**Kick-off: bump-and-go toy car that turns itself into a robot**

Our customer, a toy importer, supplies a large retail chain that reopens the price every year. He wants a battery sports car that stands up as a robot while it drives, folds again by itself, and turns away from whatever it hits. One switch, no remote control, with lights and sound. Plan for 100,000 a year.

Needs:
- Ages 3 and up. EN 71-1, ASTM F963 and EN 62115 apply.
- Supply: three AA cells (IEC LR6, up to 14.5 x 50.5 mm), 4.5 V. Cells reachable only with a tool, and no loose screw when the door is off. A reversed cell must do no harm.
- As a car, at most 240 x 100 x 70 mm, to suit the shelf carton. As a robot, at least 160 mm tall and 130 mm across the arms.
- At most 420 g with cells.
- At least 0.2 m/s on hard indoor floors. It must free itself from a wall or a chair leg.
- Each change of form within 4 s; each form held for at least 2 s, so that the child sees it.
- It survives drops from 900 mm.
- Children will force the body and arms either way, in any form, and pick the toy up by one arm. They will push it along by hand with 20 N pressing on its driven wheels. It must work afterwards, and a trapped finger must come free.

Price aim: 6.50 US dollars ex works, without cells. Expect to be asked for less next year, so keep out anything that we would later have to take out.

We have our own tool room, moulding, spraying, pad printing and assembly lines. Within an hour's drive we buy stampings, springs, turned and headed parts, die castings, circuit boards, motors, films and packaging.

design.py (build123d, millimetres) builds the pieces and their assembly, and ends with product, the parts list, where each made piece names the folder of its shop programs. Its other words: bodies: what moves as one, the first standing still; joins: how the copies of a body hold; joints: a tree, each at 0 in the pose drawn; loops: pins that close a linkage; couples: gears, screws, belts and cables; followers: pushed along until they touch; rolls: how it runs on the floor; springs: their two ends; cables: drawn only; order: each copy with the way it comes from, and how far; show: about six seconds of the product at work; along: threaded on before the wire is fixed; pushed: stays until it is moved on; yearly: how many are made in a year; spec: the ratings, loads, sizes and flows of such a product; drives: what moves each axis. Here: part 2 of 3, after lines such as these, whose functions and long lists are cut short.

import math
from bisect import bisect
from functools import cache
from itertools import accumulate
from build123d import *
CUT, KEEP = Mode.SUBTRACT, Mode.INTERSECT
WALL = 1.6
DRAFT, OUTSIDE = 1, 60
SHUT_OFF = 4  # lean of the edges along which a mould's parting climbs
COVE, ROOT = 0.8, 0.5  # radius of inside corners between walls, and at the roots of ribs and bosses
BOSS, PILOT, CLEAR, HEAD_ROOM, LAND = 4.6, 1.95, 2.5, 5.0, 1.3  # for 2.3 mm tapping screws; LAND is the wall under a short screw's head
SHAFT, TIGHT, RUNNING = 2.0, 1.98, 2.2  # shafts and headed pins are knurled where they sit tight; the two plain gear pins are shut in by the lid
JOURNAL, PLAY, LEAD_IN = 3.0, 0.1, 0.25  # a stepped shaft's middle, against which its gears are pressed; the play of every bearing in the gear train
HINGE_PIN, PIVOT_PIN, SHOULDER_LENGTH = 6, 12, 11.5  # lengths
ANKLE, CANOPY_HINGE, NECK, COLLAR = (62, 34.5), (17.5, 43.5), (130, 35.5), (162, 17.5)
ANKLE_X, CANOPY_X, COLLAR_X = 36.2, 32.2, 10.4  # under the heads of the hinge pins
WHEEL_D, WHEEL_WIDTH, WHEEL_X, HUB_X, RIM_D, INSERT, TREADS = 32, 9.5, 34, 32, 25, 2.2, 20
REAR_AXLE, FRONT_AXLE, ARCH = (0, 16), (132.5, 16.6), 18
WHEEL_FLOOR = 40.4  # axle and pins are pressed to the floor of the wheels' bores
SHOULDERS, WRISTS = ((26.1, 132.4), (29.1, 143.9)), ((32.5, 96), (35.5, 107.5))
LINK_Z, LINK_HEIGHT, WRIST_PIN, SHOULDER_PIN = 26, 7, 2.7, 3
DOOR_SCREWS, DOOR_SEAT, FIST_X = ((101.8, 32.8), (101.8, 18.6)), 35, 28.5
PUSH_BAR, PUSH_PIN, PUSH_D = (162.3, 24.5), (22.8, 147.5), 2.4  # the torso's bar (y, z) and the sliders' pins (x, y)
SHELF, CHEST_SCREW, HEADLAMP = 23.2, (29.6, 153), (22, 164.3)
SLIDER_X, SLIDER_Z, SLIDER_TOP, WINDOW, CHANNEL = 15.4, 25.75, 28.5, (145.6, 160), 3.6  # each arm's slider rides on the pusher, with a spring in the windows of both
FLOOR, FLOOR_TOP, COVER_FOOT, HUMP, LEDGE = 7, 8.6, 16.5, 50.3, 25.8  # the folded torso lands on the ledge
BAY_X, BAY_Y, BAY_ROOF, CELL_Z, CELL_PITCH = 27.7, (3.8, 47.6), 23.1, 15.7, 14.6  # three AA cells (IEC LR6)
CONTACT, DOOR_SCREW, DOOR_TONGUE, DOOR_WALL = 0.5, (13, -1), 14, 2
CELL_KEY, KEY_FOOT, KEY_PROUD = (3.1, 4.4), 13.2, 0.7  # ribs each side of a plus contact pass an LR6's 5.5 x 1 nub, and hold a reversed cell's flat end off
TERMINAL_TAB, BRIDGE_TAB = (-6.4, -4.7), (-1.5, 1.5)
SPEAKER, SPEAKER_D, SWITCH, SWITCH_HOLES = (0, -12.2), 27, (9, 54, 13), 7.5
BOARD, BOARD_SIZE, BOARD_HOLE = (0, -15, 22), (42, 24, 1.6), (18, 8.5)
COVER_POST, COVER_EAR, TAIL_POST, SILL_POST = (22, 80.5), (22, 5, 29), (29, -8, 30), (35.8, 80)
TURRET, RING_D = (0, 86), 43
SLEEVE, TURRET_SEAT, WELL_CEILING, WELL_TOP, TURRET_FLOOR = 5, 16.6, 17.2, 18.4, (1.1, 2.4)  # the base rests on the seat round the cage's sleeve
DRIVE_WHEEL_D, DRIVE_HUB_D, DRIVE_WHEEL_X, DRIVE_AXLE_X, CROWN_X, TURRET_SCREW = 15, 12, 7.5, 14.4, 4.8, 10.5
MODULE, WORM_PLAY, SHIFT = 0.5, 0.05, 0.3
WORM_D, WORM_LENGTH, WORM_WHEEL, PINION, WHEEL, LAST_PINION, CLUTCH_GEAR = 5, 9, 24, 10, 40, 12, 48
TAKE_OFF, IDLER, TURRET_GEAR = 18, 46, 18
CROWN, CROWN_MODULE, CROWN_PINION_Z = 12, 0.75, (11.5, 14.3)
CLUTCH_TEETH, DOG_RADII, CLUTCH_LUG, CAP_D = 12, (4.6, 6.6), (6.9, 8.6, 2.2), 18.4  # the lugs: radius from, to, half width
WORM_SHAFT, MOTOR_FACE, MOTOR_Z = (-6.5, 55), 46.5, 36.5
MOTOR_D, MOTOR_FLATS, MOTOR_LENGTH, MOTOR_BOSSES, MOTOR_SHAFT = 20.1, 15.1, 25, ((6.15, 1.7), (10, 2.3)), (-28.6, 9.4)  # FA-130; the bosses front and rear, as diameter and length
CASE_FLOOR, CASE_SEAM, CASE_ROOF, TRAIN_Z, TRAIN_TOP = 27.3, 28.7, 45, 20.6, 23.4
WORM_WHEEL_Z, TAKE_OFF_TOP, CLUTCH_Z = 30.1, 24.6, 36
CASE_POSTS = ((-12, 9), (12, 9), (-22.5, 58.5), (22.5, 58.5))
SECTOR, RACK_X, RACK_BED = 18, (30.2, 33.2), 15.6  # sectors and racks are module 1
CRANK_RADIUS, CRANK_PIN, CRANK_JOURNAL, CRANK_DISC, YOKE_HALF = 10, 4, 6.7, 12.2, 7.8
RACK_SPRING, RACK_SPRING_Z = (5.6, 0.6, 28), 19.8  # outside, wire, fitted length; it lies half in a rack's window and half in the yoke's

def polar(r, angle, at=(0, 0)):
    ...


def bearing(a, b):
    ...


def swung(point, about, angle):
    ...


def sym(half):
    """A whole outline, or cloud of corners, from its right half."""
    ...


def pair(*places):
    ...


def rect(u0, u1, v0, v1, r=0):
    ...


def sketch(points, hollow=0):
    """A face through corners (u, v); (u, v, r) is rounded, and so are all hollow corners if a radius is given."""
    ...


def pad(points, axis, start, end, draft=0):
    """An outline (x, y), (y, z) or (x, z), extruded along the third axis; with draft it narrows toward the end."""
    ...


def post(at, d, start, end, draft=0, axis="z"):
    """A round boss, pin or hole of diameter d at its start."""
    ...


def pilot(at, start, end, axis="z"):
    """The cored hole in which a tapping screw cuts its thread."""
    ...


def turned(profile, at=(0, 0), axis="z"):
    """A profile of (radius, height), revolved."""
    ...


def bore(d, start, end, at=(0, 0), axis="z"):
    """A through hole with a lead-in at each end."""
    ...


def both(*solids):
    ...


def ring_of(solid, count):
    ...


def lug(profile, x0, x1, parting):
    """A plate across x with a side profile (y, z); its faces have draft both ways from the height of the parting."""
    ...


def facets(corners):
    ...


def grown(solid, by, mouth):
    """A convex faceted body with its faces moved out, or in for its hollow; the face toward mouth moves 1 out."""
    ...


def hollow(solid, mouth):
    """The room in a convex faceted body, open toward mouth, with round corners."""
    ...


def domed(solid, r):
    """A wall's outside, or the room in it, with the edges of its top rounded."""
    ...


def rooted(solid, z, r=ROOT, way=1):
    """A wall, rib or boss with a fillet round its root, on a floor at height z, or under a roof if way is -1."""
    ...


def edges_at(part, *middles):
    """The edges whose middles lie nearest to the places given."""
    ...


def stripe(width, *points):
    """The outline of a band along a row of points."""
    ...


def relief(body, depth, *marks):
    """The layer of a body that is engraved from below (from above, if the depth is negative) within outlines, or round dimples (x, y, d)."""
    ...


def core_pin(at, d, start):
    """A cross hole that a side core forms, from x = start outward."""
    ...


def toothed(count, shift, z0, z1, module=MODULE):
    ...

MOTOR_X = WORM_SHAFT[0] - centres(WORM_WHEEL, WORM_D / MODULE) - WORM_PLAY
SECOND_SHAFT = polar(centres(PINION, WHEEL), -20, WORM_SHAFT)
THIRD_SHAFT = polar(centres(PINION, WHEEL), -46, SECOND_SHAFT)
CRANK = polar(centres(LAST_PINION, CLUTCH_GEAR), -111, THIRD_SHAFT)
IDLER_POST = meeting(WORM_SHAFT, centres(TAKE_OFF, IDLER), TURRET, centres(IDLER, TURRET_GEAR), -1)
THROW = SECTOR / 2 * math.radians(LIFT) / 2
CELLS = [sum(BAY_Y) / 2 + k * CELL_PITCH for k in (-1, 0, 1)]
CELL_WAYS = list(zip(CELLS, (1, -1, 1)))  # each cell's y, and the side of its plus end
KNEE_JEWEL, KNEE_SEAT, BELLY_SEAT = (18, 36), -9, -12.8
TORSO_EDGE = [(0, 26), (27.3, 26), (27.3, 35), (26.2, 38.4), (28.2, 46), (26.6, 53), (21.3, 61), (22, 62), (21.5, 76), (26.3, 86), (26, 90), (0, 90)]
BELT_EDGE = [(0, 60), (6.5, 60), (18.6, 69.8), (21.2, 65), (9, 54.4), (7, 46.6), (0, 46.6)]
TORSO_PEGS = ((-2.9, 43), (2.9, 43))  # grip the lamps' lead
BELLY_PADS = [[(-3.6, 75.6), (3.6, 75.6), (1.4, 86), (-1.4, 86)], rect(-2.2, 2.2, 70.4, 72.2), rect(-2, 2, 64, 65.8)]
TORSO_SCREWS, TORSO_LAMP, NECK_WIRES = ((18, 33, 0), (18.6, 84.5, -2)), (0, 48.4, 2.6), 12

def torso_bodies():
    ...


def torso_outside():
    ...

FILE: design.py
def make_torso_back():
    dome = facets(sym([(26.9, 26.2, 0), (27, 35, 0), (26, 52, 0), (20.6, 61, 0), (13, 66, 0), (26.4, 26.5, 4), (26.4, 35, 4), (22.5, 29, 7), (22, 48, 7), (11, 59, 7)]))
    (knee, shoulder), roof = TORSO_SCREWS, 7 - WALL
    with BuildPart() as part:
        add([pad(sym(TORSO_EDGE), "z", 0, 1.3), dome])
        add(hollow(dome, (0, 0, -1)), mode=CUT)
        add([rooted(post(p, 7.4, 6.5, p[2], 0.7), roof, way=-1) for p in pair(knee)])
        add([(rooted(post(p, 7.4, 1, p[2], 0.7), 0, way=-1) & pad(rect(-30, 30, 70, 88.25), "z", 1, -3)).solid() for p in pair(shoulder)])  # the fillet stops at the torso's rim
        add([rooted(boss, roof, way=-1) for boss in (post(TORSO_LAMP, 7.8, 6, TORSO_LAMP[2], DRAFT), *[post(p, 2.2, 6, 0.6, DRAFT) for p in TORSO_PEGS])])
        add([post(TORSO_LAMP, 5.3, 9, 2, 0.7), pad(rect(-2.2, 2.2, 24, 29), "z", -1, 3.4, SHUT_OFF)], mode=CUT)
        add([s for x, y, z in pair(*TORSO_SCREWS) for s in (post((x, y), HEAD_ROOM, 8, z + LAND, 0.7), post((x, y), CLEAR, z - 1, z + 2))], mode=CUT)
    return part.part


def make_belt():
    face = grown(torso_bodies()[0], 1.7, (0, 0, 1))
    with BuildPart() as part:
        add(pad(sym(BELT_EDGE), "z", -1, -18, 0.6))
        add(face, mode=KEEP)
        add([torso_outside(), pad(rect(-30, 30, 40, 75), "z", -5, 0)], mode=CUT)
        add(both(*relief(face, 0.5, stripe(1.4, (9, 58), (15.6, 63.8)), rect(3, 3.6, 48.4, 53))) + relief(face, 0.4, rect(-2.2, 2.2, 54.6, 58.6)), mode=CUT)
    return part.part


def make_belly_jewel():
    gem = facets(sym([(6.2, 60.3, BELLY_SEAT), (11.4, 64.6, BELLY_SEAT), (11.4, 81.6, BELLY_SEAT), (4.6, 89, BELLY_SEAT), (4.4, 61, -14.8), (9.6, 66, -14.4), (9.8, 81, -14.6), (3, 88, -14.8), (5.2, 74.4, -17.2), (2.4, 85.6, -16.2), (4.4, 68, -16.4)]))
    with BuildPart() as part:
        add(both((pad([(10.6, 63.6), (18.2, 70), (10.6, 70.2)], "z", -5, -16) & grown(torso_bodies()[0], 1.1, (0, 0, 1))).solid()))
        add(gem)
        add([torso_outside(), grown(gem, -1.3, (0, 0, 1)) & pad(rect(-20, 20, 50, 95), "z", BELLY_SEAT + 0.1, -20)], mode=CUT)
        add([pad(p, "z", BELLY_SEAT + 0.5, -20) for p in BELLY_PADS], mode=CUT)
        add([pad(rect(-12, 12, y, y + 0.5), "z", -20, z) for y, z in ((67.4, -15.8), (73.6, -16.6))], mode=CUT)
    return part.part


def make_knee_jewel():
    gem = facets(sym([(3.4, -9, 0), (7, -3, 0), (7, 2, 0), (4.2, 8.8, 0), (2.6, -8, -1.5), (5.6, -2.6, -1.6), (5.8, 1.8, -1.8), (3.4, 8.2, -1.6), (2.4, -1.5, -3), (2.4, 2.5, -3)]))
    with BuildPart() as part:
        add([gem, post((0, 0), 4, -2, -3.5, 20)])
        add([grown(gem, -1.3, (0, 0, 1)), pad(rect(-1, 1, 3.5, 10), "z", 1, -5)], mode=CUT)
        add(post((0, 0), 2, -2.2, WALL))
    return part.part


# ---------------------------------------------------------------- arms and wheels


def link(line):
    """A bent bar from shoulder to wrist through (x, y, thickness), with draft both ways from its middle."""
    ways = [bearing(a, b) for a, b in zip(line, line[1:])]
    mitres = [(ways[0], 1), *[((a + b) / 2, math.cos(math.radians(b - a) / 2)) for a, b in zip(ways, ways[1:])], (ways[-1], 1)]
    left, right = ([(*polar(p[2] / 2 / c, w + turn, p), 6 * (0 < k < len(line) - 1)) for k, (p, (w, c)) in enumerate(zip(line, mitres))] for turn in (90, -90))
    with BuildPart() as part:
        for z in (LINK_HEIGHT / 2, -LINK_HEIGHT / 2):
            add([pad(left + right[::-1], "z", 0, z, DRAFT), post(line[0], SHOULDER_PIN + 3.2, 0, z, DRAFT), post(line[-1], 4.6, 0, z, DRAFT)])
        add(post(line[-1], WRIST_PIN, -5.4, 5.4))
        add(bore(SHOULDER_PIN + PLAY, -LINK_HEIGHT / 2, LINK_HEIGHT / 2, line[0][:2]), mode=CUT)
    return part.part


def make_rear_link():
    with BuildPart() as part:
        add(link([(*SHOULDERS[0], 3.6), (28, 117, 3.2), (30.6, 108, 2.9), (*WRISTS[0], 2.9)]))
    return part.part


def make_front_link():
    out = lambda r, v: swung((SHOULDERS[1][0] + r, SHOULDERS[1][1] + v), SHOULDERS[1], bearing(SHOULDERS[1], PUSH_PIN))
    with BuildPart() as part:
        add(link([(*SHOULDERS[1], 4.4), (31.5, 136, 4.2), (31.55, 127, 4), (31.9, 118, 3.2), (33.8, 111.5, 3), (*WRISTS[1], 3)]))
        add(pad([out(2, -2.1), out(4, -2.7), out(9.3, -2.7), out(9.3, 2.7), out(4, 2.7), out(2, 2.1)], "z", -1, 1))  # forked lever
        add(pad([(*out(4.7, -1.22), 1.2), out(10, -1.22), out(10, 1.28), (*out(4.7, 1.28), 1.2)], "z", -2, 2), mode=CUT)  # the play lies on the opening side, so that the door shuts
    return part.part


def spring_window():
    half = ARM_SPRING[0] / 2 + 0.1
    return pad(rect(SLIDER_X - half, SLIDER_X + half, *WINDOW), "z", SLIDER_Z - half, SLIDER_Z + half)


def make_arm_pusher():
    bar, z, inner, outer = PUSH_BAR[0], SHELF + 0.05, SLIDER_X - CHANNEL, SLIDER_X + CHANNEL
    with BuildPart() as part:
        add(pad(sym([(0, 160), (4, 160), (4, 158.9), (inner, 158.9), (inner, 163, 1), (outer, 163, 1), (outer, WINDOW[0] - 1.2), (inner, WINDOW[0] - 1.2), (inner, 155.6), (0, 155.6)]), "z", z, SLIDER_Z))
        add(both(*[pad(rect(x, x + 1.05, WINDOW[0] - 1.2, WINDOW[1] + 1.2), "z", SLIDER_Z, 27) for x in (inner, outer - 1.05)]))
        add([pad(rect(-4, 4, bar - 2.9, bar + 2.9), "z", z, end, 0.6) for end in (15, 27)])
        add([pad(rect(-5, 5, bar - 1.42, bar + 1.33), "z", 14, 25.85, 0.55), *both(spring_window())], mode=CUT)
    return part.part


def arm_slider(side):
    x, y = PUSH_PIN
    with BuildPart() as part:
        add(pad(rect(SLIDER_X - 2.5, SLIDER_X + 2.5, WINDOW[0] - 1.2, WINDOW[1] + 1.2), "z", SLIDER_Z + 0.05, SLIDER_TOP))
        add([pad([(SLIDER_X + 2, y - 2.6), (x + 1.6, y - 1.6, 1.4), (x + 1.6, y + 1.6, 1.4), (SLIDER_X + 2, y + 2.6)], "z", LINK_Z + 1.3, SLIDER_TOP), post(PUSH_PIN, PUSH_D, LINK_Z + 1.3, LINK_Z - 1)])
        add(spring_window(), mode=CUT)
        if side < 0:
            mirror(about=Plane.YZ, mode=Mode.REPLACE)
    return part.part


def make_right_arm_slider():
    return arm_slider(1)


def make_left_arm_slider():
    return arm_slider(-1)


def carrier(side):
    low, high = LINK_Z - LINK_HEIGHT / 2 - 0.25, LINK_Z + LINK_HEIGHT / 2 + 0.25
    face, parting, (upper, lower) = HUB_X - 0.3, 31.6, DOOR_SCREWS
    with BuildPart() as part:
        for end in (38.4, 29.5):
            add(pad([(91, low - 1.7, 1), (111, low - 1.7), (111, high + 1.7), (91, high + 1.7, 1)], "x", parting, end, 0.6))
        add([post(lower, 6.8, parting, DOOR_SEAT, DRAFT, "x"), post(upper, 6.8, 33.9, DOOR_SEAT, axis="x"), post(upper, 6.8, 33.9, 32.9, 20, "x")])  # the upper boss stands back from the sinking canopy
        add(pad([(94, high + 1), (110.6, high + 1), (108.6, 33.2, 2), (104, 34.6), (99.6, 34.6)], "x", 34.4, 32.9))
        add(pad([(94, low - 0.2), (99.4, 16.2), (104, 14.4), (113, 10.4), (129, 8.6), (137, 9.2), (137, 19), (113.6, 19.2), (110.4, low - 0.2)], "x", face, FIST_X + 0.05, DRAFT))
        add(pad([(105, 16.4), (116, 12.6), (116, 19), (110, low - 1.2), (105, low - 1.2)], "x", face - 0.1, 32.8))
        add([pad(rect(136, 145, 8.2, 19.4, 1.5), "x", face, 27.3, DRAFT), pad(rect(115.6, 128.6, 8.4, 20, 1.2), "x", face, 27.8, DRAFT), post(FRONT_AXLE, 7, face, FIST_X, DRAFT, "x")])
        add((post((133.4, 14.4), 10.4, 29, 27.7, axis="x") - post((133.4, 14.6), 8.2, 30, 27, axis="x")).solid())  # the palm's ring
        add([pad(rect(117.4, 127, z, z + 1.3, 0.5), "x", 28.2, 26.8) for z in (10.2, 12.4, 14.6, 16.8)])
        add([pad(rect(140, 147, z, z + 0.6), "x", 26, 28.2) for z in (10.7, 13.5, 16.3)] + [pad(r, "x", 33, 29.4, DRAFT) for r in (rect(117.2, 127, 10.6, 17.8, 1), rect(137.6, 143.4, 10.4, 17.6, 1))], mode=CUT)
        add(pad(rect(92.6, 113, low - 0.05, high + 0.05), "x", 39, 28, 0.55), mode=CUT)
        add([pad([(x - 1.4, y - 1.4, 1.4), (40, y - 1.52), (40, y + 1.52), (x - 1.4, y + 1.4, 1.4)], "z", 19.5, 32.5) for x, y in WRISTS], mode=CUT)
        add([s for at in DOOR_SCREWS for s in (post(at, 4.9, 28, DOOR_SEAT - LAND, 0.7, "x"), post(at, CLEAR, 30, 36, axis="x"), post(at, 5, 40, DOOR_SEAT, 0.7, "x"))] + [post(FRONT_AXLE, RUNNING, 26, 33, axis="x")], mode=CUT)
        if side < 0:
            mirror(about=Plane.YZ, mode=Mode.REPLACE)
    return part.part


def make_right_carrier():
    return carrier(1)


def make_left_carrier():
    return carrier(-1)


def make_wheel():
    r, w, hub = WHEEL_D / 2, WHEEL_WIDTH, HUB_X - WHEEL_X
    seat = w - INSERT
    tyre = [(0, seat), (RIM_D / 2 + 0.05, seat, ROOT), (RIM_D / 2 + 0.05, w), (r - 1.6, w), (r - 0.2, w - 1.2), (r, w / 2), (r - 0.2, 1), (r - 1, 0), (r - 2, 0), (r - 2.15, seat - WALL, COVE), (2.7, seat - WALL, COVE), (2.6, hub), (0, hub)]
    with BuildPart() as part:
        add(turned(tyre))
        notch = rect(r - 0.7, r + 1, -0.65, 0.65)
        add(ring_of(pad(notch, "z", -1, w / 2 - 0.6, 0.6), TREADS) + ring_of(pad(notch, "z", w + 1, w / 2 + 0.6, 0.6).rotate(Axis.Z, 180 / TREADS), TREADS), mode=CUT)
        add([post((0, 0), TIGHT, hub - 1, WHEEL_FLOOR - WHEEL_X), turned([(0, hub - 0.1), (1.4, hub - 0.1), (0.9, hub + 0.4), (0, hub + 0.4)])], mode=CUT)
    return part.part


def make_wheel_insert():
    r = RIM_D / 2
    with BuildPart() as part:
        add(turned([(0, 0), (r, 0, ROOT), (r, INSERT), (r - 1.1, INSERT), (r - 1.5, 1.4), (3, 2), (1.8, 2.2), (1.6, 1.8), (0, 1.8)]))
        wide = pad([(3.8, 0, 0.5), (*polar(r - 1.7, -20), 0.6), (r - 1.5, 0, 12), (*polar(r - 1.7, 20), 0.6)], "z", -1, 3)
        slim = pad([(5, -0.4), (r - 1.7, -1.6), (r - 1.7, 1.6), (5, 0.4)], "z", -1, 3).rotate(Axis.Z, 36)
        add(ring_of(wide, 5) + ring_of(slim, 5), mode=CUT)
    return part.part


# ---------------------------------------------------------------- base

CHASSIS_EDGE = [(0, -26.6), (14, -26.2), (25, -23), (30.2, -18.6), (30.2, -13), (33.2, -11), (33.2, -4), (31.5, -3), (31.5, 19.5), (38.5, 20.5, 2), (38.5, 90, 3), (25, 99.5, 3), (0, 99.5)]
WELL = [(0, WELL_TOP), (14.2, WELL_TOP), (19, 11.8), (19.2, FLOOR), (0, FLOOR)]
CASE_EDGE = [(-26.8, 20, 2.4), (-24.4, 15.8, 2.4), (-5, 15.8, 1), (0, 12.5, 6), (17.8, 12.5, 6), (26.8, 28.2, 8), (26.8, 48, 5), (19, 57.9, 3), (-19.6, 57.9, 2.4), (-19.6, 51.2, 0.8), (-26.8, 50.6, 2.4)]
CASE_ROOM = [(-25.4, 20.4, 1.2), (-23.6, 17.2, 1.2), (-4.6, 17.2, 2.4), (0.4, 13.9, 5), (17, 13.9, 5), (25.4, 28.6, 7), (25.4, 47.5, 4), (18.3, 56.5, 2), (-18.4, 56.5, 1.2), (-18.4, 49.9, 0.8), (-25.4, 49.3, 1.2)]
NOSE_EDGE, NOSE_ROOM, NOSE_TOP = rect(-19.7, 17.8, 52, 63.4, 3), rect(-18.45, 16.5, 51, 62.1, 1.8), 41  # the case's low front
# The middles of the base cover's rounded creases: rack troughs, cheek ties, heel stops, front block, posts and shins
CREASES = [[(33.5, 81, 21), (29.7, 81, 21)], [(33.6, 50.7, 29), (29.6, 48.8, 29)], [(29.3, 55.2, 42.5)], [(0, 84.7, 27), (7.6, 84.8, 21), (6.9, 84.7, 26)],
           [(19, 82.2, 23.3)], [(25, 82.2, 21)], [(10, 63.8, 42.6), (8.3, 59.6, 44.4), (8.5, 59.5, 47.5)], [(26.8, 59.7, 41)]]
LEAD_PEGS = ((-1.5, 33), (-4.5, 40), (-1.5, 47))


def tab_places():
    """Where the four contacts stand: (x, y of their middle, turn, the edges of their tab)."""
    return [(-BAY_X, CELLS[0], 0, TERMINAL_TAB), (BAY_X, CELLS[2], 180, TERMINAL_TAB), (BAY_X, sum(CELLS[:2]) / 2, 180, BRIDGE_TAB), (-BAY_X, sum(CELLS[1:]) / 2, 0, BRIDGE_TAB)]

@cache
def chassis_blank():
    roof = BAY_ROOF + WALL
    towers = pair((*COVER_POST, COVER_FOOT), TAIL_POST)
    ridge = facets([(18, 83.2, FLOOR), (32.6, 83.2, FLOOR), (32.6, 93.4, FLOOR), (24.6, 98.8, FLOOR), (17.9, 98.8, FLOOR), (32.5, 93.2, 8.8), (24.6, 98.6, 8.8), (18, 98.6, 8.8), (18.2, 83.4, 16.4), (32.4, 83.4, 16.4), (32.4, 85.6, 16.4), (18.2, 87, 16.4)])
    diffuser = facets(sym([(8, -27.2, FLOOR), (14, -26.8, FLOOR), (25.2, -23.6, FLOOR), (30.5, -19, FLOOR), (30.5, -8, FLOOR), (8, -30.6, 14), (15, -29.9, 14), (26, -26, 14), (31.2, -20.6, 14), (31.2, -8, 14)]))
    sx, sy, sz = SWITCH
    yoke_stop = CRANK[1] + THROW + YOKE_HALF + 0.15
    outline = pad(sym(CHASSIS_EDGE), "z", FLOOR, OUTSIDE)
    bay = domed(pad(rect(-BAY_X - WALL, BAY_X + WALL, BAY_Y[0] - WALL, BAY_Y[1] + WALL, COVE + WALL), "z", FLOOR, roof, 0.6), COVE + LAND)
    rack_bed = pad(rect(31.3, 32.9, 20.6, 80.4), "z", FLOOR_TOP, RACK_BED - 0.05, 0.6)
    rack_guide = pad(rect(BAY_X, RACK_X[0] - 0.05, 18, BAY_Y[1] + 1.2), "z", FLOOR_TOP, 22, 0.55)
    axle_bearing = pad([(29.4, -4.6), (31.5, -4.6), (31.5, 4.6), (28, 4.6), (28, 2.8), (29.4, 1.4)], "z", FLOOR_TOP, 21, 0.6)
    bosses = [post(t, 7.6 + 0.03 * (t[2] - FLOOR), FLOOR, t[2], 0.9) for t in towers] + [post(p, 6.8, FLOOR_TOP, CASE_FLOOR, DRAFT) for p in CASE_POSTS[2:]]
    bosses += [post((x, BOARD[1] + BOARD_HOLE[1]), BOSS + 0.2, FLOOR_TOP, BOARD[2], 0.9) for x in (BOARD_HOLE[0], -BOARD_HOLE[0])]
    bosses += [post((sx + dx, sy), BOSS + 0.1, FLOOR_TOP, sz, DRAFT) for dx in (SWITCH_HOLES, -SWITCH_HOLES)] + [post(DOOR_SCREW, BOSS + 0.2, FLOOR_TOP, 14, DRAFT)]
    with BuildPart() as part:
        add([pad(sym(CHASSIS_EDGE), "z", FLOOR, FLOOR_TOP), post(TURRET, RING_D + 1.4, FLOOR, FLOOR_TOP), *both(ridge)])
        add(((diffuser - hollow(diffuser, (0, 0, 1))) & pad(rect(-40, 40, -40, -14), "z", FLOOR - 1, 15, 0.6)).solids())
        add(both(*[facets([(x + dx, y, z) for dx, y, z in ((0.1, -26, FLOOR), (1.1, -26, FLOOR), (0.1, -29.2, 9), (1.1, -29.2, 9), (0, -29.6, 13.4), (1.2, -29.6, 13.4))]) for x in (5, 12)]))
        add(both(hollow(ridge, (0, 0, -1)), *relief(ridge, -0.5, rect(21.4, 22.2, 85, 96.6), rect(24.4, 25.2, 85, 95), (28.6, 89.4, 1.6))), mode=CUT)
        tongue_seats = both(pad(rect(DOOR_TONGUE - 4, DOOR_TONGUE + 4, BAY_Y[1], BAY_Y[1] + 3), "z", FLOOR, 11))  # the floor stays flat under the door's tongues
        add([rooted(turned(WELL, TURRET), FLOOR_TOP, COVE), bay, (rooted(bay, FLOOR_TOP, COVE) - tongue_seats).solid()])
        add([(rooted(s, FLOOR_TOP) & outline).solid() for s in (*bosses, *both(rack_bed, rack_guide, axle_bearing))])
        add(both(pad(rect(14, 20, yoke_stop, yoke_stop + 1.6), "z", roof - 0.5, CASE_FLOOR - 0.2)))  # yoke stops
        roof_bosses = [post(p, 6.8, roof - 0.5, CASE_FLOOR, DRAFT) for p in CASE_POSTS[:2]] + [post(p, BOSS + 0.2, BAY_ROOF - 0.5, p[2], DRAFT) for p in pair(COVER_EAR)]
        add([*roof_bosses, *[post(p, 4.4, CASE_FLOOR, CASE_SEAM - 0.05) for p in CASE_POSTS]])
        add([(rooted(s, roof) & pad(rect(-26, 26, 4.6, 12.2), "z", roof, roof + 1)).solid() for s in roof_bosses])  # the fillets keep off the yoke's way
        add([post(polar(SPEAKER_D / 2 + 1.1, a, SPEAKER), 2, FLOOR_TOP, 10.4) for a in (15, 165, 205, 335)])
        add([post(IDLER_POST, 5.4, 12, TRAIN_Z - 0.05, DRAFT), post(IDLER_POST, 3.1, TRAIN_Z - 0.1, TRAIN_TOP + 2.8, 0.55), rooted(post(TURRET, 7.8, WELL_TOP, TRAIN_Z - 0.2), WELL_TOP)])
        add(turned([(0, TURRET_SEAT), (3.6, TURRET_SEAT), (4.2, WELL_CEILING), (13.5, WELL_CEILING, COVE), (17.7, 11.3, COVE), (17.9, 6), (0, 6)], TURRET), mode=CUT)
        add([post(TURRET, SLEEVE + PLAY, 15, 19), post(TURRET, SLEEVE + 0.7, WELL_TOP, TRAIN_Z)], mode=CUT)
        add(domed(pad(rect(-BAY_X - 0.18, BAY_X + 0.18, BAY_Y[0] - 0.18, BAY_Y[1] + 0.18, COVE + 0.3), "z", FLOOR - 1, BAY_ROOF, 0.6), COVE), mode=CUT)
        for y, side in CELL_WAYS:  # keys and polarity marks
            add([pad(rect(side * (BAY_X - CONTACT - KEY_PROUD), side * (BAY_X + 0.8), y + s * CELL_KEY[0], y + s * CELL_KEY[1]), "z", BAY_ROOF + 0.5, KEY_FOOT, 0.55) for s in (1, -1)])
            bars = [rect(x - 3, x + 3, y - 0.55, y + 0.55) for x in (20, -20)] + [rect(20 * side - 0.55, 20 * side + 0.55, y - 3, y + 3)]
            add([pad(bar, "z", BAY_ROOF - 0.1, BAY_ROOF + 0.3) for bar in bars], mode=CUT)
        add([s for t in towers for s in (post(t, HEAD_ROOM + 0.03 * (t[2] - FLOOR), FLOOR - 1, t[2] - WALL, 0.9), post(t, CLEAR, t[2] - 2, t[2] + 1))], mode=CUT)
        pilots = [pilot(p, CASE_SEAM + 0.5, 21) for p in CASE_POSTS] + [domed(post(p, 3.8, FLOOR - 1, 19.4, DRAFT), ROOT) for p in CASE_POSTS[2:]] + [pilot(p, p[2] + 1, BAY_ROOF - 1) for p in pair(COVER_EAR)]
        pilots += [pilot((x, BOARD[1] + BOARD_HOLE[1]), BOARD[2] + 1, BOARD[2] - 8) for x in (BOARD_HOLE[0], -BOARD_HOLE[0])]
        pilots += [pilot((sx + dx, sy), sz + 1, FLOOR - 1) for dx in (SWITCH_HOLES, -SWITCH_HOLES)] + [pilot(DOOR_SCREW, FLOOR - 1, 15), post(DOOR_SCREW, 2.7, FLOOR - 1, FLOOR + 1.3)]
        vents = [post(polar(r, a, SPEAKER), 1.8, 6, 9) for r, step in ((3.5, 60), (7, 36), (10, 30)) for a in range(0, 360, step)]
        tabs = [Pos(x, y) * Rot(0, 0, turn) * pad(rect(0, CONTACT + 0.1, a - 0.1, b + 0.1), "z", BAY_ROOF - 1, roof + 1) for x, y, turn, (a, b) in tab_places()]
        catches = both(pad(rect(DOOR_TONGUE - 3.2, DOOR_TONGUE + 3.2, BAY_Y[1] - 1, BAY_Y[1] + 1.9), "z", FLOOR - 1, 10.1, 0.6))
        add([*pilots, *vents, *tabs, *catches, *both(post(SILL_POST, CLEAR, 6, 9)), pad(rect(sx - 3.2, sx + 3.2, sy - 1.8, sy + 1.8), "z", 6, 9)], mode=CUT)
    return part.part


def chassis_cores():
    return [core_pin(REAR_AXLE, RUNNING, 29)]


def make_chassis():
    with BuildPart() as part:
        add(chassis_blank())
        add(both(*chassis_cores()), mode=CUT)
    return part.part


def make_battery_door():
    x, y = DOOR_SCREW
    front = BAY_Y[1]
    tongue = [(front - 0.6, FLOOR - 1), (front + 1.5, FLOOR - 1), (front + 1.5, FLOOR_TOP + 0.05), (front + 3.4, FLOOR_TOP + 0.05), (front + 3.4, 9.9), (front - 0.6, 9.9)]
    with BuildPart() as part:
        add(pad([(-BAY_X - 1.5, BAY_Y[0] - 1.5, 2), (x - 8, BAY_Y[0] - 1.5), (x - 3.5, y - 3.4, 3), (x + 3.5, y - 3.4, 3), (x + 8, BAY_Y[0] - 1.5), (BAY_X + 1.5, BAY_Y[0] - 1.5, 2), (BAY_X + 1.5, front + 1.5, 2), (-BAY_X - 1.5, front + 1.5, 2)], "z", FLOOR - DOOR_WALL, FLOOR))
        add(both(pad(tongue, "x", DOOR_TONGUE - 2.9, DOOR_TONGUE + 2.9), pad(rect(19, 20.3, BAY_Y[0] + 3, front - 2), "z", FLOOR, CELL_Z - 7.2)))
        add([post(DOOR_SCREW, CLEAR, FLOOR - DOOR_WALL + 0.4, 8), post(DOOR_SCREW, 2.1, 4, 8)], mode=CUT)  # the screw's thread winds through the lip, which then keeps it captive
    return part.part


@cache
def cover_blank():
    deck = facets(sym([(15.5, 84.9, COVER_FOOT), (27, 77, COVER_FOOT), (29.9, 72, COVER_FOOT), (29.9, 52.2, COVER_FOOT), (15.2, 84.7, 30), (26.7, 76.8, 30), (29.6, 71.8, 30), (29.6, 52.2, 30), (13, 78.6, 35.5), (23.5, 73.5, 35.5), (26.5, 69, 35.5), (29, 52.4, 35.5)]))
    terrace = facets(sym([(11, 78, 32), (22, 73, 32), (26, 66, 32), (26, 51, 32), (9, 67.6, 42.6), (18.5, 65.6, 42.6), (22, 62, 42.6), (22, 52, 42.6)]))
    hump = facets(sym([(29.6, 59.9, 27.4), (29.6, 14.6, 27.4), (29.3, 59.6, 46.2), (29.3, 14.9, 46.2), (27.6, 59.4, 48.8), (27.6, 24, 48.8), (24, 58.8, HUMP), (24, 26, HUMP)]))
    block = facets(sym([(7.7, 79, COVER_FOOT), (7.7, 91.3, COVER_FOOT), (5.6, 93.3, COVER_FOOT), (7.5, 91.1, 25), (5.5, 93.1, 25), (7.5, 79.2, 25), (6.3, 90, 27), (6.3, 79.4, 27)]))
    toes = both(facets([(24, 72, COVER_FOOT), (29.8, 72, COVER_FOOT), (29.8, 82.3, COVER_FOOT), (24, 82.3, COVER_FOOT), (24.2, 72.2, LEDGE), (29.6, 72.2, LEDGE), (29.6, 82.1, LEDGE), (24.2, 82.1, LEDGE)]))
    shin = lambda r, top: post((17.5, 58), 2 * r, 33, top, 3)
    ex, ey, ez = COVER_EAR
    with BuildPart() as part:
        add([deck, terrace, hump, block, *toes, *both(shin(9.9, HUMP), post(COVER_POST, 7, COVER_FOOT, 32, DRAFT))])
        add([pad(rect(-7, 7, 59, 66.5), "z", 42, 43.4), *[pad(rect(x, x + 0.9, 60.6, 65.6), "z", 43, 43.9) for x in (-5.2, -3.3, -1.4, 0.5, 2.4, 4.3)]])
        add(both(*[pad(rect(x, x + 1.4, 63, y), "z", 37, 47, 0.8) for x, y in ((14.4, 67.7), (16.85, 68.2), (19.3, 67.7))]))
        add([*[hollow(b, (0, 0, -1)) for b in (deck, terrace, hump, block, *toes)], *both(domed(shin(8.5, HUMP - WALL), COVE))], mode=CUT)
        add(turned([(r + 0.1 * bool(r), z + 0.1) for r, z in WELL], TURRET), mode=CUT)
        cheek = [(48.6, 27.4), (55, 27.4), (55.3, 24.3), (66.4, 24.3), (67, COVER_FOOT), (82.3, COVER_FOOT), (82.1, LEDGE), (69, LEDGE), (68.4, 38.6, 2), (57, 38.6, 3), (48.8, 31)]
        ends = [pad(rect(29, 35, 81.05, 82.25), "z", COVER_FOOT, LEDGE, 0.6), pad(rect(29, 35, 48.8, 50.7), "z", 27.4, 30.4)]
        heel = pad(rect(28.4, 32.4, 52, 58.4), "z", 42.5, 45.5, 0.6)  # meets the shin when the robot is pushed back
        ear = pad([(14, 27.4), (20, 27.4), (21.6, 48.6), (14, 48.6)], "x", 26.4, 30) & hump
        add(both(lug(cheek, RACK_X[1] + 0.2, ANKLE_X + 0.1, COVER_FOOT), *ends, heel, ear.solid(), post(COVER_POST, BOSS + 0.4, 31.6, COVER_FOOT, DRAFT)))
        add([pad(rect(-28.35, 28.35, 45, 54), "z", 15, 34, 0.6), pad(rect(-27.1, 27.1, 10, 25), "z", 52, 26, 0.6), pad(sym([(0, 52), (4.4, 52, 1), (4.4, 57.2), (2, 57.2), (2, 61), (0, 61)]), "z", 52, 46.2, DRAFT), pad([(13, 27), (17.4, 27), (15, ez), (13, ez)], "x", -31, 31)], mode=CUT)
        channel = facets([(x, 55.2 + side * half, z) for x0, half, z in ((29.05, 4.75, 15), (29.31, 3.25, 42.5)) for x in (x0, 33) for side in (1, -1)])
        add(both(channel, pad(rect(26.4, 30.8, 49.4, 59.85), "z", 15, 27.4, 3.2)), mode=CUT)  # lets the core up to the heel stop
        add(both(pad([(ex - 3, ey - 3, 3), (ex + 3.2, ey - 3, 3), (29.4, 11), (29.4, 14.9), (27.1, 14.9), (ex - 3, ey + 4.5, 3)], "z", ez, ez + LAND)))
        add((post(IDLER_POST, 6.1, 41, TRAIN_TOP + 0.3, DRAFT) & (terrace + deck)).solids())  # keeps the idler down
        add(relief(terrace, -0.5, *[stripe(0.8, *sym([(9 + k / 2, 67.6 + 1.8 * k), (18 + k / 2, 65.8 + 1.5 * k)][::-1])) for k in (1.6, 2.8)]), mode=CUT)  # steps
        add(post(TURRET, 4.8, 26, TRAIN_TOP + 0.2, DRAFT))  # the turret shaft's upper bearing
        add([rooted(post(p, 2.2, HUMP - 1, CASE_ROOF + WALL + 0.2), HUMP - WALL, way=-1) for p in LEAD_PEGS])  # grip the lamps' lead, which is woven between them
        add([post(IDLER_POST, 3.3, TRAIN_TOP - 0.7, 37, DRAFT), post(TURRET, SHAFT + PLAY, 22, 25.9), post(TURRET, 2.8, TRAIN_TOP + 0.1, TRAIN_TOP + 0.8, 30), *both(pilot(COVER_POST, 16, 26), post(COVER_EAR, CLEAR, ez - 1, ez + 2))], mode=CUT)
        for crease in CREASES:
            fillet(edges_at(part, *sym(crease)), ROOT)
    return part.part


def cover_cores():
    return [core_pin(ANKLE, TIGHT, 33), core_pin(CANOPY_HINGE, RUNNING, 26)]


def make_base_cover():
    with BuildPart() as part:
        add(cover_blank())
        add(both(*cover_cores()), mode=CUT)
    return part.part


def rack_window(x0, x1):
    half = RACK_SPRING[0] / 2 + 0.1
    return pad(rect(0, RACK_SPRING[2], RACK_SPRING_Z - half, RACK_SPRING_Z + half), "x", x0, x1)


def make_rack():
    """Drawn about x = 0, with the yoke's middle at y = 0. It slides on its bed, its tail under the yoke."""
    gap = ANKLE[0] - CRANK[1] - THROW  # this tooth gap lies under the ankle when the robot stands
    pitch, half, lean = ANKLE[1] - SECTOR / 2, math.pi / 4 - 0.06, math.tan(math.radians(20))
    crests = [gap + (k + 0.5) * math.pi for k in range(-2, 6)]
    rack = [p for y in crests for p in ((y - half - 1.25 * lean, pitch - 1.25), (y - half + lean, pitch + 1), (y + half - lean, pitch + 1), (y + half + 1.25 * lean, pitch - 1.25))]
    side, tail = (RACK_X[1] - RACK_X[0]) / 2, BAY_ROOF + WALL - 0.15
    with BuildPart() as part:
        add(pad([(-11, 21, 1), (-2.5, RACK_BED, 1), (rack[-1][0], RACK_BED, 1), *rack[::-1], (20, pitch - 1.25), (19.5, tail), (-11, tail, 1)], "x", -side, side))
        add(rack_window(-side, side), mode=CUT)
    return part.part


def make_yoke():
    """The crank pin lifts or folds the body while it is in the straight slot. For 85 degrees at each end it runs on an arc about the crank's axis, and the body rests."""
    x, pin, length = CRANK[0], CRANK_PIN / 2 + 0.1, RACK_SPRING[2]
    bed, top, inner = BAY_ROOF + WALL + 0.05, CASE_FLOOR - 0.3, RACK_X[1] + 0.2
    foot, roof = RACK_BED + 0.4, RACK_SPRING_Z + RACK_SPRING[0] / 2 + 0.1
    with BuildPart() as part:
        add(pad(sym([(0, -YOKE_HALF), (26, -YOKE_HALF, 2), (inner + WALL, -2.5), (inner + WALL, 5), (27, 5), (24, YOKE_HALF), (0, YOKE_HALF)]), "z", bed, top))
        leg = pad([(-2.5, roof + 1.3), (18, roof + 1.3), (5, top), (-2.5, top)], "x", inner, inner + WALL)
        pocket = pad(rect(inner, 37.4, -2.5, length + 2.5), "z", roof + 1.3, foot, 0.55)
        add(both(leg, pocket))
        lead_in = pad([(-0.8, foot - 0.1), (length + 0.8, foot - 0.1), (length, foot + 1), (0, foot + 1)], "x", inner - 1, 36.2)
        add(both(pad(rect(inner - 1, 36.25, -0.1, length + 0.1), "z", foot - 1, roof, 0.55), lead_in), mode=CUT)
        add(pad(rect(x - CRANK_RADIUS - pin - 0.3, x + CRANK_RADIUS + pin + 0.3, -pin, pin, 2), "z", 23, 28), mode=CUT)
        add(post((x, -THROW), 2 * (CRANK_RADIUS + pin), 23, 28) & post((x, THROW), 2 * (CRANK_RADIUS + pin), 23, 28), mode=CUT)
    return part.part


def motor_saddles(z0, z1):
    back = MOTOR_FACE - MOTOR_LENGTH
    return [pad(rect(MOTOR_X - w, MOTOR_X + w, a, b), "z", z0, z1, 0.6) for w, a, b in ((4.4, MOTOR_FACE + 0.05, MOTOR_FACE + 1.5), (6.3, back - 1.5, back - 0.05))]


def motor_seats():
    return [post((MOTOR_X, MOTOR_Z), d + PLAY, y - 2, y + 2, axis="y") for (d, _), y in zip(MOTOR_BOSSES, (MOTOR_FACE, MOTOR_FACE - MOTOR_LENGTH))]


def motor_ribs(wall):
    flat = MOTOR_Z + math.copysign(MOTOR_FLATS / 2 + 0.05, wall - MOTOR_Z)
    return [pad(rect(MOTOR_X - 4, MOTOR_X + 4, y, y + 1), "z", wall, flat) for y in (26, 41)]


def case_ears(z0, z1):
    ears = [pad(rect(x - 3.6, x + 3.6, y - 3.6, y + 8, 3), "z", z0, z1) if y < BAY_Y[1] else pad(rect(min(x - 3.6, x * 0.7), max(x + 3.6, x * 0.7), y - 11, y + 3.6, 3), "z", z0, z1) for x, y in CASE_POSTS]
    return [*ears, pad(rect(-15.6, -8.4, 12, 18), "z", z0, z1)]


def make_gearbox_base():
    disc, dome = CRANK_DISC + 0.2, CASE_SEAM + 0.35
    with BuildPart() as part:
        add([pad(CASE_EDGE, "z", CASE_FLOOR, CASE_SEAM), pad(NOSE_EDGE, "z", CASE_FLOOR, CASE_SEAM), *case_ears(CASE_FLOOR, CASE_SEAM)])
        add([*motor_saddles(CASE_SEAM, MOTOR_Z), *motor_ribs(CASE_SEAM), post(WORM_SHAFT, 5.2, CASE_SEAM, WORM_WHEEL_Z - 0.1), post(SECOND_SHAFT, 4.4, CASE_SEAM, 30.3), post(THIRD_SHAFT, 3.9, CASE_SEAM, 33, DRAFT)])
        add([post(CRANK, 2 * disc + 2.2, CASE_SEAM, dome + 1.15), post(CRANK, CRANK_JOURNAL + 2.2, dome, CLUTCH_Z - 0.2, 0.55)])  # a dome over the crank's disc carries its bearing
        add([post(CRANK, 2 * disc, 26, dome), post(CRANK, CRANK_JOURNAL + PLAY, dome - 0.15, CLUTCH_Z, 0.55), post(CRANK, CRANK_JOURNAL + 0.9, dome - 0.1, dome + 0.5, 45)], mode=CUT)
        add([*motor_seats(), bore(JOURNAL + PLAY, CASE_FLOOR, WORM_WHEEL_Z - 0.1, WORM_SHAFT), *[post(s, TIGHT, 28.2, 34) for s in (SECOND_SHAFT, THIRD_SHAFT)], *[post(p, 4.5 if p == CASE_POSTS[2] else 4.8, 26, 30) for p in CASE_POSTS]], mode=CUT)
    return part.part


def make_gearbox_lid():
    top, bosses = CASE_ROOF + WALL, ((WORM_SHAFT, 38.7), (SECOND_SHAFT, 36.9), (THIRD_SHAFT, 40.9))
    case, nose = domed(pad(CASE_EDGE, "z", CASE_SEAM, top, 0.8), COVE + LAND), domed(pad(NOSE_EDGE, "z", CASE_SEAM, NOSE_TOP, 0.6), COVE + LAND)
    flange, ears = CASE_SEAM + LAND, case_ears(CASE_SEAM, NOSE_TOP)
    with BuildPart() as part:
        add([case, nose, *case_ears(CASE_SEAM, flange)])
        add([(rooted(wall, flange) & ear).solid() for wall, near in ((case, ears), (nose, ears[2:4])) for ear in near])
        add((rooted(case, NOSE_TOP, COVE) & pad(rect(-17, 15, 56, 60), "z", NOSE_TOP, NOSE_TOP + 1)).solids())
        add([domed(pad(CASE_ROOM, "z", CASE_SEAM, CASE_ROOF, 0.8), COVE), domed(pad(NOSE_ROOM, "z", CASE_SEAM, NOSE_TOP - 1.2, 0.6), COVE)], mode=CUT)
        pegs = [post(polar(10.8, a, CRANK), 2.2, CASE_ROOF, 40.15, DRAFT) for a in (160, 340)]
        add([(rooted(s, CASE_ROOF, way=-1) & case).solid() for s in (*motor_saddles(CASE_ROOF, MOTOR_Z + 0.05), *[post(s, 4.7, CASE_ROOF, z, DRAFT) for s, z in bosses], *pegs)])
        add(motor_ribs(CASE_ROOF))
        add([*motor_seats(), post(CRANK, CAP_D + 0.4, 48, 44, DRAFT), *[post(p, CLEAR, 27, 31) for p in CASE_POSTS]], mode=CUT)
        add([hole for s, z in bosses for hole in (post(s, SHAFT + PLAY + (44.6 - z) / 50 - 0.02, z, 44.6, 0.55), post(s, SHAFT + 1, z - 0.1, z + 0.7, 30))], mode=CUT)
        add([pad(rect(x - 1.75, x + 1.75, 13.4, 19.2), "z", CASE_SEAM - 1, 40.5, 3.2) for x in (MOTOR_X - 7, MOTOR_X + 7.5)], mode=CUT)  # open to the seam: the lid goes over the motor with its leads on
    return part.part


def gear(*stages, d, hub=None):
    """Toothed stages (teeth, shift, from, to) on one bore; large wheels are cored to a web."""
    with BuildPart() as part:
        add([toothed(*stage) for stage in stages] + ([post((0, 0), *hub)] if hub else []))
        for count, _, z0, z1, *_ in stages:
            if count >= WHEEL:
                add(turned(rect(4.4, MODULE * count / 2 - 2, z0 + 1.4, z1 + 0.01)), mode=CUT)
        add(bore(d, stages[0][2], hub[2] if hub else stages[-1][3]), mode=CUT)
    return part.part


def make_worm_wheel():
    return gear((PINION, SHIFT, WORM_WHEEL_Z, 34.5), (WORM_WHEEL, 0, 34.5, 38.5), d=TIGHT)


def make_second_gear():
    return gear((WHEEL, -SHIFT, 30.4, 32.7), (PINION, SHIFT, 32.7, 36.7), d=SHAFT + PLAY)


def make_third_gear():
    return gear((WHEEL, -SHIFT, 33.1, 35.7), (LAST_PINION, SHIFT, 35.7, 40.7), d=SHAFT + PLAY)


def make_take_off_pinion():
    return gear((TAKE_OFF, 0, TRAIN_Z, TRAIN_TOP), d=TIGHT, hub=(4.6, TRAIN_TOP, TAKE_OFF_TOP))


def make_idler():
    return gear((IDLER, 0, TRAIN_Z, TRAIN_TOP), d=3.1 + PLAY)


def make_turret_gear():
    return gear((TURRET_GEAR, 0, TRAIN_Z, TRAIN_TOP), d=TIGHT)


def make_turret_pinion():
    return gear((PINION, 0.2, *CROWN_PINION_Z, CROWN_MODULE), d=TIGHT)


def dogs(z, way, turn):
    """The clutch's face teeth, 0.8 high, with flanks at 45 degrees."""
    wide = lambda r, rise: r * math.tan(math.pi / CLUTCH_TEETH / 2) + 0.36 - rise
    dog = facets([(r, side * wide(r, rise), z + way * rise) for r in DOG_RADII for side in (1, -1) for rise in (-0.05, 0.8)])
    return ring_of(dog.rotate(Axis.Z, turn), CLUTCH_TEETH)


def make_clutch_gear():
    with BuildPart() as part:
        add([toothed(CLUTCH_GEAR, -SHIFT, CLUTCH_Z, 40)])
        add([turned(rect(4.4, MODULE * CLUTCH_GEAR / 2 - 2, 37.4, 41)), post((0, 0), 5.6 + PLAY, 35, 41)], mode=CUT)
        add(turned(rect(2, 4.5, 38.1, 41)), mode=CUT)
        add(dogs(37.4, 1, 0))
    return part.part


def stem(d, flats, z0, z1):
    return (post((0, 0), d, z0, z1, 0.55) & pad(rect(-5, 5, -flats / 2, flats / 2), "z", z0, z1, 0.55)).solid()


def make_clutch_ring():
    inner, outer, half = CLUTCH_LUG
    with BuildPart() as part:
        add(turned(rect(4.25, outer + 0.2, 38.25, 39.5)))
        add(dogs(38.25, -1, 180 / CLUTCH_TEETH))
        add(post((0, 0), CLUTCH_SPRING[0] + 0.4, CASE_ROOF - CLUTCH_SPRING[2], 40), mode=CUT)  # the spring's seat
        add(both(pad(rect(inner - 0.15, outer + 1, -half - 0.1, half + 0.1), "z", 37, 40)), mode=CUT)
    return part.part


def make_crank():
    disc, r = CASE_SEAM + 0.2, CRANK_JOURNAL / 2
    with BuildPart() as part:
        add([post((0, 0), 2 * CRANK_DISC, CASE_FLOOR, disc), post((0, 0), CRANK_JOURNAL, disc, CLUTCH_Z, 0.55), post((0, 0), 5.6, CLUTCH_Z, 38.2), stem(5.6, 4.4, 38.2, CASE_ROOF)])
        add(post((0, CRANK_RADIUS), CRANK_PIN, CASE_FLOOR, BAY_ROOF + WALL + 0.2))
        add([pilot((0, 0), 46, 37), post((0, 0), 2 * (r - 1.5), CASE_FLOOR - 1, 34.6, DRAFT)], mode=CUT)
        add(pad(rect(-6, 6, -CRANK_DISC - 1, 0.6 - CRANK_DISC), "z", CASE_FLOOR, disc), mode=CUT)  # a flat for the gate
    return part.part


def make_clutch_cap():
    """Keyed to the crank. Its lugs take the ring's torque far out, where their friction can't hold the ring down."""
    inner, outer, half = CLUTCH_LUG
    with BuildPart() as part:
        add(turned([(0, 38.3), (4.1, 38.3), (4.2, CASE_ROOF), (CAP_D / 2, CASE_ROOF), (CAP_D / 2, CASE_ROOF + LAND), (0, CASE_ROOF + LAND)]))
        add(both(pad(rect(inner, outer, -half - 0.8, half + 0.8), "z", CASE_ROOF, 40.5, 0.6), pad(rect(inner + 0.1, outer - 0.1, -half, half), "z", 40.5, 38.3)))
        add([stem(5.7, 4.5, 38.2, CASE_ROOF), post((0, 0), CLEAR, 44, 47)], mode=CUT)
    return part.part


def make_turret_cage():
    """Its sleeve runs in the chassis and on the shaft, whose top runs in the base cover: the wheels' pull tilts it 2 degrees at most, and its rims clear 3."""
    axle, floor, slot = DRIVE_WHEEL_D / 2, TURRET_FLOOR[1], (SHAFT + PLAY) / 2
    sleeve = CROWN_PINION_Z[1] + 0.15, TRAIN_Z - 0.15
    outside = turned([(0, TURRET_SEAT), (3.3, TURRET_SEAT), (3.6, 16.25), (13.5, 16.25), (17, 11), (17.2, floor), (0, floor)])
    with BuildPart() as part:
        add(outside)
        add(turned([(0, 15.15), (12.8, 15.15), (15.8, 10.7), (16, 2), (0, 2)]), mode=CUT)
        add([post((0, 0), SLEEVE, sleeve[0], WELL_TOP + 0.2), post((0, 0), SLEEVE, WELL_TOP + 0.2, sleeve[1], 2)])
        add([s for rib in both(pad(rect(11.92, 14.2, -2.8, 2.8), "z", 16, 5.5, 0.6)) for s in (rib & outside).solids()] + [post((0, y), BOSS + 0.3, 15.5, 4.6, DRAFT) for y in (TURRET_SCREW, -TURRET_SCREW)])
        seats = both(pad([(-slot - 0.04, 4), (slot + 0.04, 4), (slot, axle + slot, slot), (-slot, axle + slot, slot)], "x", 11, 14.7))
        add([*seats, post((0, 0), JOURNAL + PLAY, 14, 21), post((0, 0), JOURNAL + 0.6, sleeve[0] - 0.05, sleeve[0] + 0.5, 30), *[pilot((0, y), 4, 12) for y in (TURRET_SCREW, -TURRET_SCREW)]], mode=CUT)
        add(both(pad(rect(DRIVE_WHEEL_X - 0.6, DRIVE_WHEEL_X + 3.5, -3.2, 3.2, COVE), "z", 15, TURRET_SEAT, DRAFT)), mode=CUT)  # windows clear the stretched tyres
    return part.part


def make_turret_cover():
    r, (low, floor), rim = RING_D / 2, TURRET_FLOOR, 5.8
    with BuildPart() as part:
        add(turned([(0, low), (r, low, 0.8), (r - 0.1, rim), (r - 1.4, rim), (r - 1.5, floor, COVE), (0, floor)]))
        add([s for y in (-1.6, 0.6) for s in ring_of(pad(rect(r - 0.4, r + 1, y, y + 1), "z", floor, rim + 1).rotate(Axis.Z, 45), 4)], mode=CUT)  # paired flutes
        add([rooted(s, floor) for s in (*both(pad(rect(12.3, 13.9, -0.95, 0.95), "z", floor, (DRIVE_WHEEL_D - SHAFT - PLAY) / 2, DRAFT)), *[post((0, y), 7.2, floor, 4.6) for y in (TURRET_SCREW, -TURRET_SCREW)])])
        add([*both(pad(rect(DRIVE_WHEEL_X - 0.4, DRIVE_WHEEL_X + 4.4, -6.3, 6.3, 0.6), "z", 0, 3)), *[s for y in (TURRET_SCREW, -TURRET_SCREW) for s in (post((0, y), 4.8, 0, 3.4), post((0, y), CLEAR, 3, 5))]], mode=CUT)
        add(both(post((0, DRIVE_WHEEL_D / 2), 10.8, 2.6, DRIVE_WHEEL_X, axis="x")), mode=CUT)  # clears the crown gear
    return part.part


def make_crown_gear():
    """Face teeth that widen outward, as the pinion rolls them. A tooth bears 35 N; a car that is pushed with 20 N on its turret skids its tyres at 27."""
    tip, root, hub = -3.2, -CROWN_X - 0.05, -DRIVE_WHEEL_X
    ends = [Wire.make_polygon([(r, -foot, root), (r, foot, root), (r, land, tip), (r, -land, tip)]) for r, foot, land in ((3.7, 0.48, 0.33), (5.05, 1.16, 0.18))]
    with BuildPart() as part:
        add([turned([(0, hub), (2.3, hub), (2.3, -6.1), (5.22, -6.1), (5.22, -CROWN_X), (0, -CROWN_X)]), *ring_of(Solid.make_loft(ends, True), CROWN)])
        add(bore(TIGHT, hub, -CROWN_X), mode=CUT)
    return part.part


def make_drive_hub():
    r = DRIVE_HUB_D / 2
    with BuildPart() as part:
        add(turned([(0, 0), (2.3, 0), (2.3, 2.6), (r - 1.1, 2.6), (r - 1.1, 0), (r, 0), (r, 3), (r + 0.7, 3), (r + 0.7, 4), (2.2, 4), (1.9, 4.4), (0, 4.4)]))  # the small boss takes the crown gear's thrust
        add(bore(TIGHT, 0, 4.4), mode=CUT)
    return part.part


def make_drive_tyre():
    r = DRIVE_WHEEL_D / 2
    with BuildPart() as part:
        add(turned([(DRIVE_HUB_D / 2 - 0.15, 0), (r, 0, 0.4), (r, 3, 0.4), (DRIVE_HUB_D / 2 - 0.15, 3)]))
    return part.part


# ---------------------------------------------------------------- metal pieces and board

# Each shaft's ends and, between them, the shoulders of its thicker middle
SHAFTS = {"rear": (-WHEEL_FLOOR, WHEEL_FLOOR), "drive": (-DRIVE_AXLE_X, -CROWN_X, DRIVE_WHEEL_X, DRIVE_AXLE_X), "turret": (*CROWN_PINION_Z, TRAIN_Z, 25.6), "worm": (TRAIN_Z, TAKE_OFF_TOP, WORM_WHEEL_Z, 44.4)}
CLUTCH_SPRING, CELL_SPRING, ARM_SPRING = (10.6, 0.9, 5.9), (5.4, 0.5, 4.1), (3.2, 0.3, WINDOW[1] - WINDOW[0])  # outside, wire, fitted length


def shaft_profile(start, *steps):
    r, end = SHAFT / 2, steps[-1]
    middle = [(r, steps[0]), (JOURNAL / 2, steps[0]), (JOURNAL / 2, steps[1]), (r, steps[1])] if len(steps) > 1 else []
    return [(0, start), (r - 0.3, start), (r, start + 0.3), *middle, (r, end - 0.3), (r - 0.3, end), (0, end)]


def shaft(name):
    with BuildPart() as part:
        add(turned(shaft_profile(*SHAFTS[name])))
    return part.part


def make_rear_axle():
    return shaft("rear")


def make_drive_axle():
    return shaft("drive")


def make_turret_shaft():
    return shaft("turret")


def make_worm_shaft():
    return shaft("worm")


def pin_profile(length, d=SHAFT):
    head, high = 0.85 * d, 0.35 * d
    return [(0, -length), (d / 2 - 0.3, -length), (d / 2, 0.3 - length), (d / 2, 0), (head, 0), (head, high - 0.2), (head - 0.2, high), (0, high)]


def make_hinge_pin():
    with BuildPart() as part:
        add(turned(pin_profile(HINGE_PIN)))
    return part.part


def make_pivot_pin():
    with BuildPart() as part:
        add(turned(pin_profile(PIVOT_PIN)))
    return part.part


def make_shoulder_pin():
    with BuildPart() as part:
        add(turned(pin_profile(SHOULDER_LENGTH, SHOULDER_PIN)))
    return part.part


def coil(outside, wire, length):
    with BuildPart() as part:
        with BuildSketch():
            Circle(outside / 2)
            Circle(outside / 2 - wire, mode=CUT)
        extrude(amount=length)
    return part.part


def make_clutch_spring():
    return coil(*CLUTCH_SPRING)


def make_rack_spring():
    return coil(*RACK_SPRING)


def make_arm_spring():
    return coil(*ARM_SPRING)


def make_cell_spring():
    return coil(*CELL_SPRING)


def contact_outline(half, cells, tab, height):
    """A plate about the cells' axes, slotted for the bay's keys, with a tab that goes up through the bay's roof."""
    top, foot = BAY_ROOF - COVE - CELL_Z, KEY_FOOT - 0.1 - CELL_Z
    slots = [(y + s * sum(CELL_KEY) / 2 - 0.75, y + s * sum(CELL_KEY) / 2 + 0.75, foot) for y in cells for s in (1, -1)]
    edge = [p for a, b, z in sorted([*slots, (*tab, BAY_ROOF - CELL_Z + height)], reverse=True) for p in ((b, top), (b, z, 0.5), (a, z, 0.5), (a, top))]
    return [(-half, -5.5, 1), (half, -5.5, 1), (half, top, 0.5), *edge[:-1], *([] if tab[0] == -half else [edge[-1], (-half, top, 0.5)])]


TERMINAL, BRIDGE = contact_outline(-TERMINAL_TAB[0], [0], TERMINAL_TAB, 4), contact_outline(13.8, [CELL_PITCH / 2, -CELL_PITCH / 2], BRIDGE_TAB, WALL - 0.1)


def make_terminal_contact():
    with BuildPart() as part:
        extrude(sketch(TERMINAL), CONTACT)
    return part.part


def make_bridge_contact():
    with BuildPart() as part:
        extrude(sketch(BRIDGE), CONTACT)
    return part.part


def make_board():
    with BuildPart() as part:
        with BuildSketch():
            RectangleRounded(*BOARD_SIZE[:2], 1.5)
            with Locations(pair(BOARD_HOLE)):
                Circle(CLEAR / 2, mode=CUT)
        extrude(amount=BOARD_SIZE[2])
    return part.part

# ---------------------------------------------------------------- bought parts


def make_screw():
    with BuildPart() as part:
        add(turned([(0, -6), (0.25, -6), (1.15, -4.16), (1.15, 0), (2.2, 0), (2.2, 1.1), (1.45, 1.91), (0, 1.91)]))
        add([pad(rect(-a, a, -b, b), "z", 2, 0.9) for a, b in ((1.1, 0.25), (0.25, 1.1))], mode=CUT)
    return part.part


def make_long_screw():
    with BuildPart() as part:
        add(turned([(0, -8), (0.25, -8), (1.15, -6.16), (1.15, 0), (2.2, 0), (2.2, 1.1), (1.45, 1.91), (0, 1.91)]))
        add([pad(rect(-a, a, -b, b), "z", 2, 0.9) for a, b in ((1.1, 0.25), (0.25, 1.1))], mode=CUT)
    return part.part


def make_gear_pin():
    with BuildPart() as part:
        Cylinder(SHAFT / 2, 16, align=(Align.CENTER, Align.CENTER, Align.MIN))
        chamfer(part.edges().filter_by(GeomType.CIRCLE), 0.2)
    return part.part


def make_cell():
    with BuildPart() as part:
        add(turned([(0, 0), (6.75, 0), (7.15, 0.5), (7.15, 48.6), (6.75, 49.1), (2.55, 49.1), (2.55, 50.3), (0, 50.3)]))
    return part.part


def lamp(d, height):
    with BuildPart() as part:
        add([post((0, 0), d + 0.8, 0, 1), post((0, 0), d, 1, height - d / 2), Solid.make_sphere(d / 2, Plane.XY.offset(height - d / 2), 0, 90)])
        add(both(pad(rect(1, 1.5, -0.25, 0.25), "z", 0, -4)))
    return part.part


def make_headlamp():
    return lamp(3, 5.2)


def make_canopy_lamp():
    return lamp(5, 8.6)


def make_motor():
    """FA-130 can, with its two solder tags."""
    (front, ahead), (rear, behind) = MOTOR_BOSSES
    with BuildPart() as part:
        add(post((0, 0), MOTOR_D, 0, -MOTOR_LENGTH))
        add(pad(rect(-11, 11, -MOTOR_FLATS / 2, MOTOR_FLATS / 2), "z", 1, -26), mode=KEEP)
        add([post((0, 0), front, 0, ahead), post((0, 0), rear, -MOTOR_LENGTH, -MOTOR_LENGTH - behind), *both(pad(rect(6.6, 8.4, -2.6, -2.3), "z", -24, -27))])
        add(post((0, 0), 2.06, 2, -30), mode=CUT)
    return part.part


def make_motor_shaft():
    with BuildPart() as part:
        add(post((0, 0), SHAFT, *MOTOR_SHAFT))
    return part.part


def make_worm():
    """Module 0.5, one start, right hand; the crest starts on +x."""
    lead, tip, root = math.pi * MODULE, WORM_D / 2 + MODULE, WORM_D / 2 - 1.25 * MODULE
    half = lambda r: 180 * (0.7 - 2 * (r - WORM_D / 2) * math.tan(math.radians(20))) / lead
    flanks = [Edge.make_spline([Vector(polar(r := root + (tip - root) * k / 6, side * half(r))) for k in range(7)]) for side in (1, -1)]
    lands = [Edge.make_three_point_arc(polar(r, -half(r)), polar(r, mid), polar(r, half(r))) for r, mid in ((tip, 0), (root, 180))]
    with BuildPart() as part:
        add(Solid.extrude_linear_with_rotation(Face(Wire(flanks + lands)), (0, 0, 0), (0, 0, WORM_LENGTH), 360 * WORM_LENGTH / lead))
        add(post((0, 0), 1.95, -1, WORM_LENGTH + 1), mode=CUT)
    return part.part


def make_speaker():
    r = SPEAKER_D / 2
    with BuildPart() as part:
        add([turned([(0, 1), (r - 1.5, 0.6), (r - 1.5, 0), (r, 0), (r, 2), (7, 3.2), (7, 5), (0, 5)]), *both(pad(rect(1.5, 3.5, -11.5, -9), "z", 2, 3.4))])
    return part.part


def make_switch():
    """SS-12F15, its knob downward from the flange at z = 0."""
    with BuildPart() as part:
        add([pad(rect(-9.8, 9.8, -2.9, 2.9, 1), "z", 0, 0.5), pad(rect(-5.1, 5.1, -2.9, 2.9), "z", 0, 5), *[pad(rect(x - 0.7, x + 0.7, -0.25, 0.25), "z", 5, 8) for x in (-3, 0, 3)]])
        add([*both(post((SWITCH_HOLES, 0), CLEAR, -1, 1)), pad(rect(-3, 3, -1.55, 1.55), "z", -1, 0.6), pad(rect(-4, 4, -2.05, 2.05), "z", 0.55, 3.05)], mode=CUT)
    return part.part


def make_switch_knob():
    with BuildPart() as part:
        add([pad(rect(-1.5, 1.5, -1.5, 1.5), "z", -8, 0.6), pad(rect(-2.5, 2.5, -2, 2), "z", 0.6, 3)])
    return part.part


# ---------------------------------------------------------------- the robot pose


def about_x(car, raised, angle):
    return Pos(0, *raised) * Rot(angle, 0, 0) * Pos(0, -car[0], -car[1])
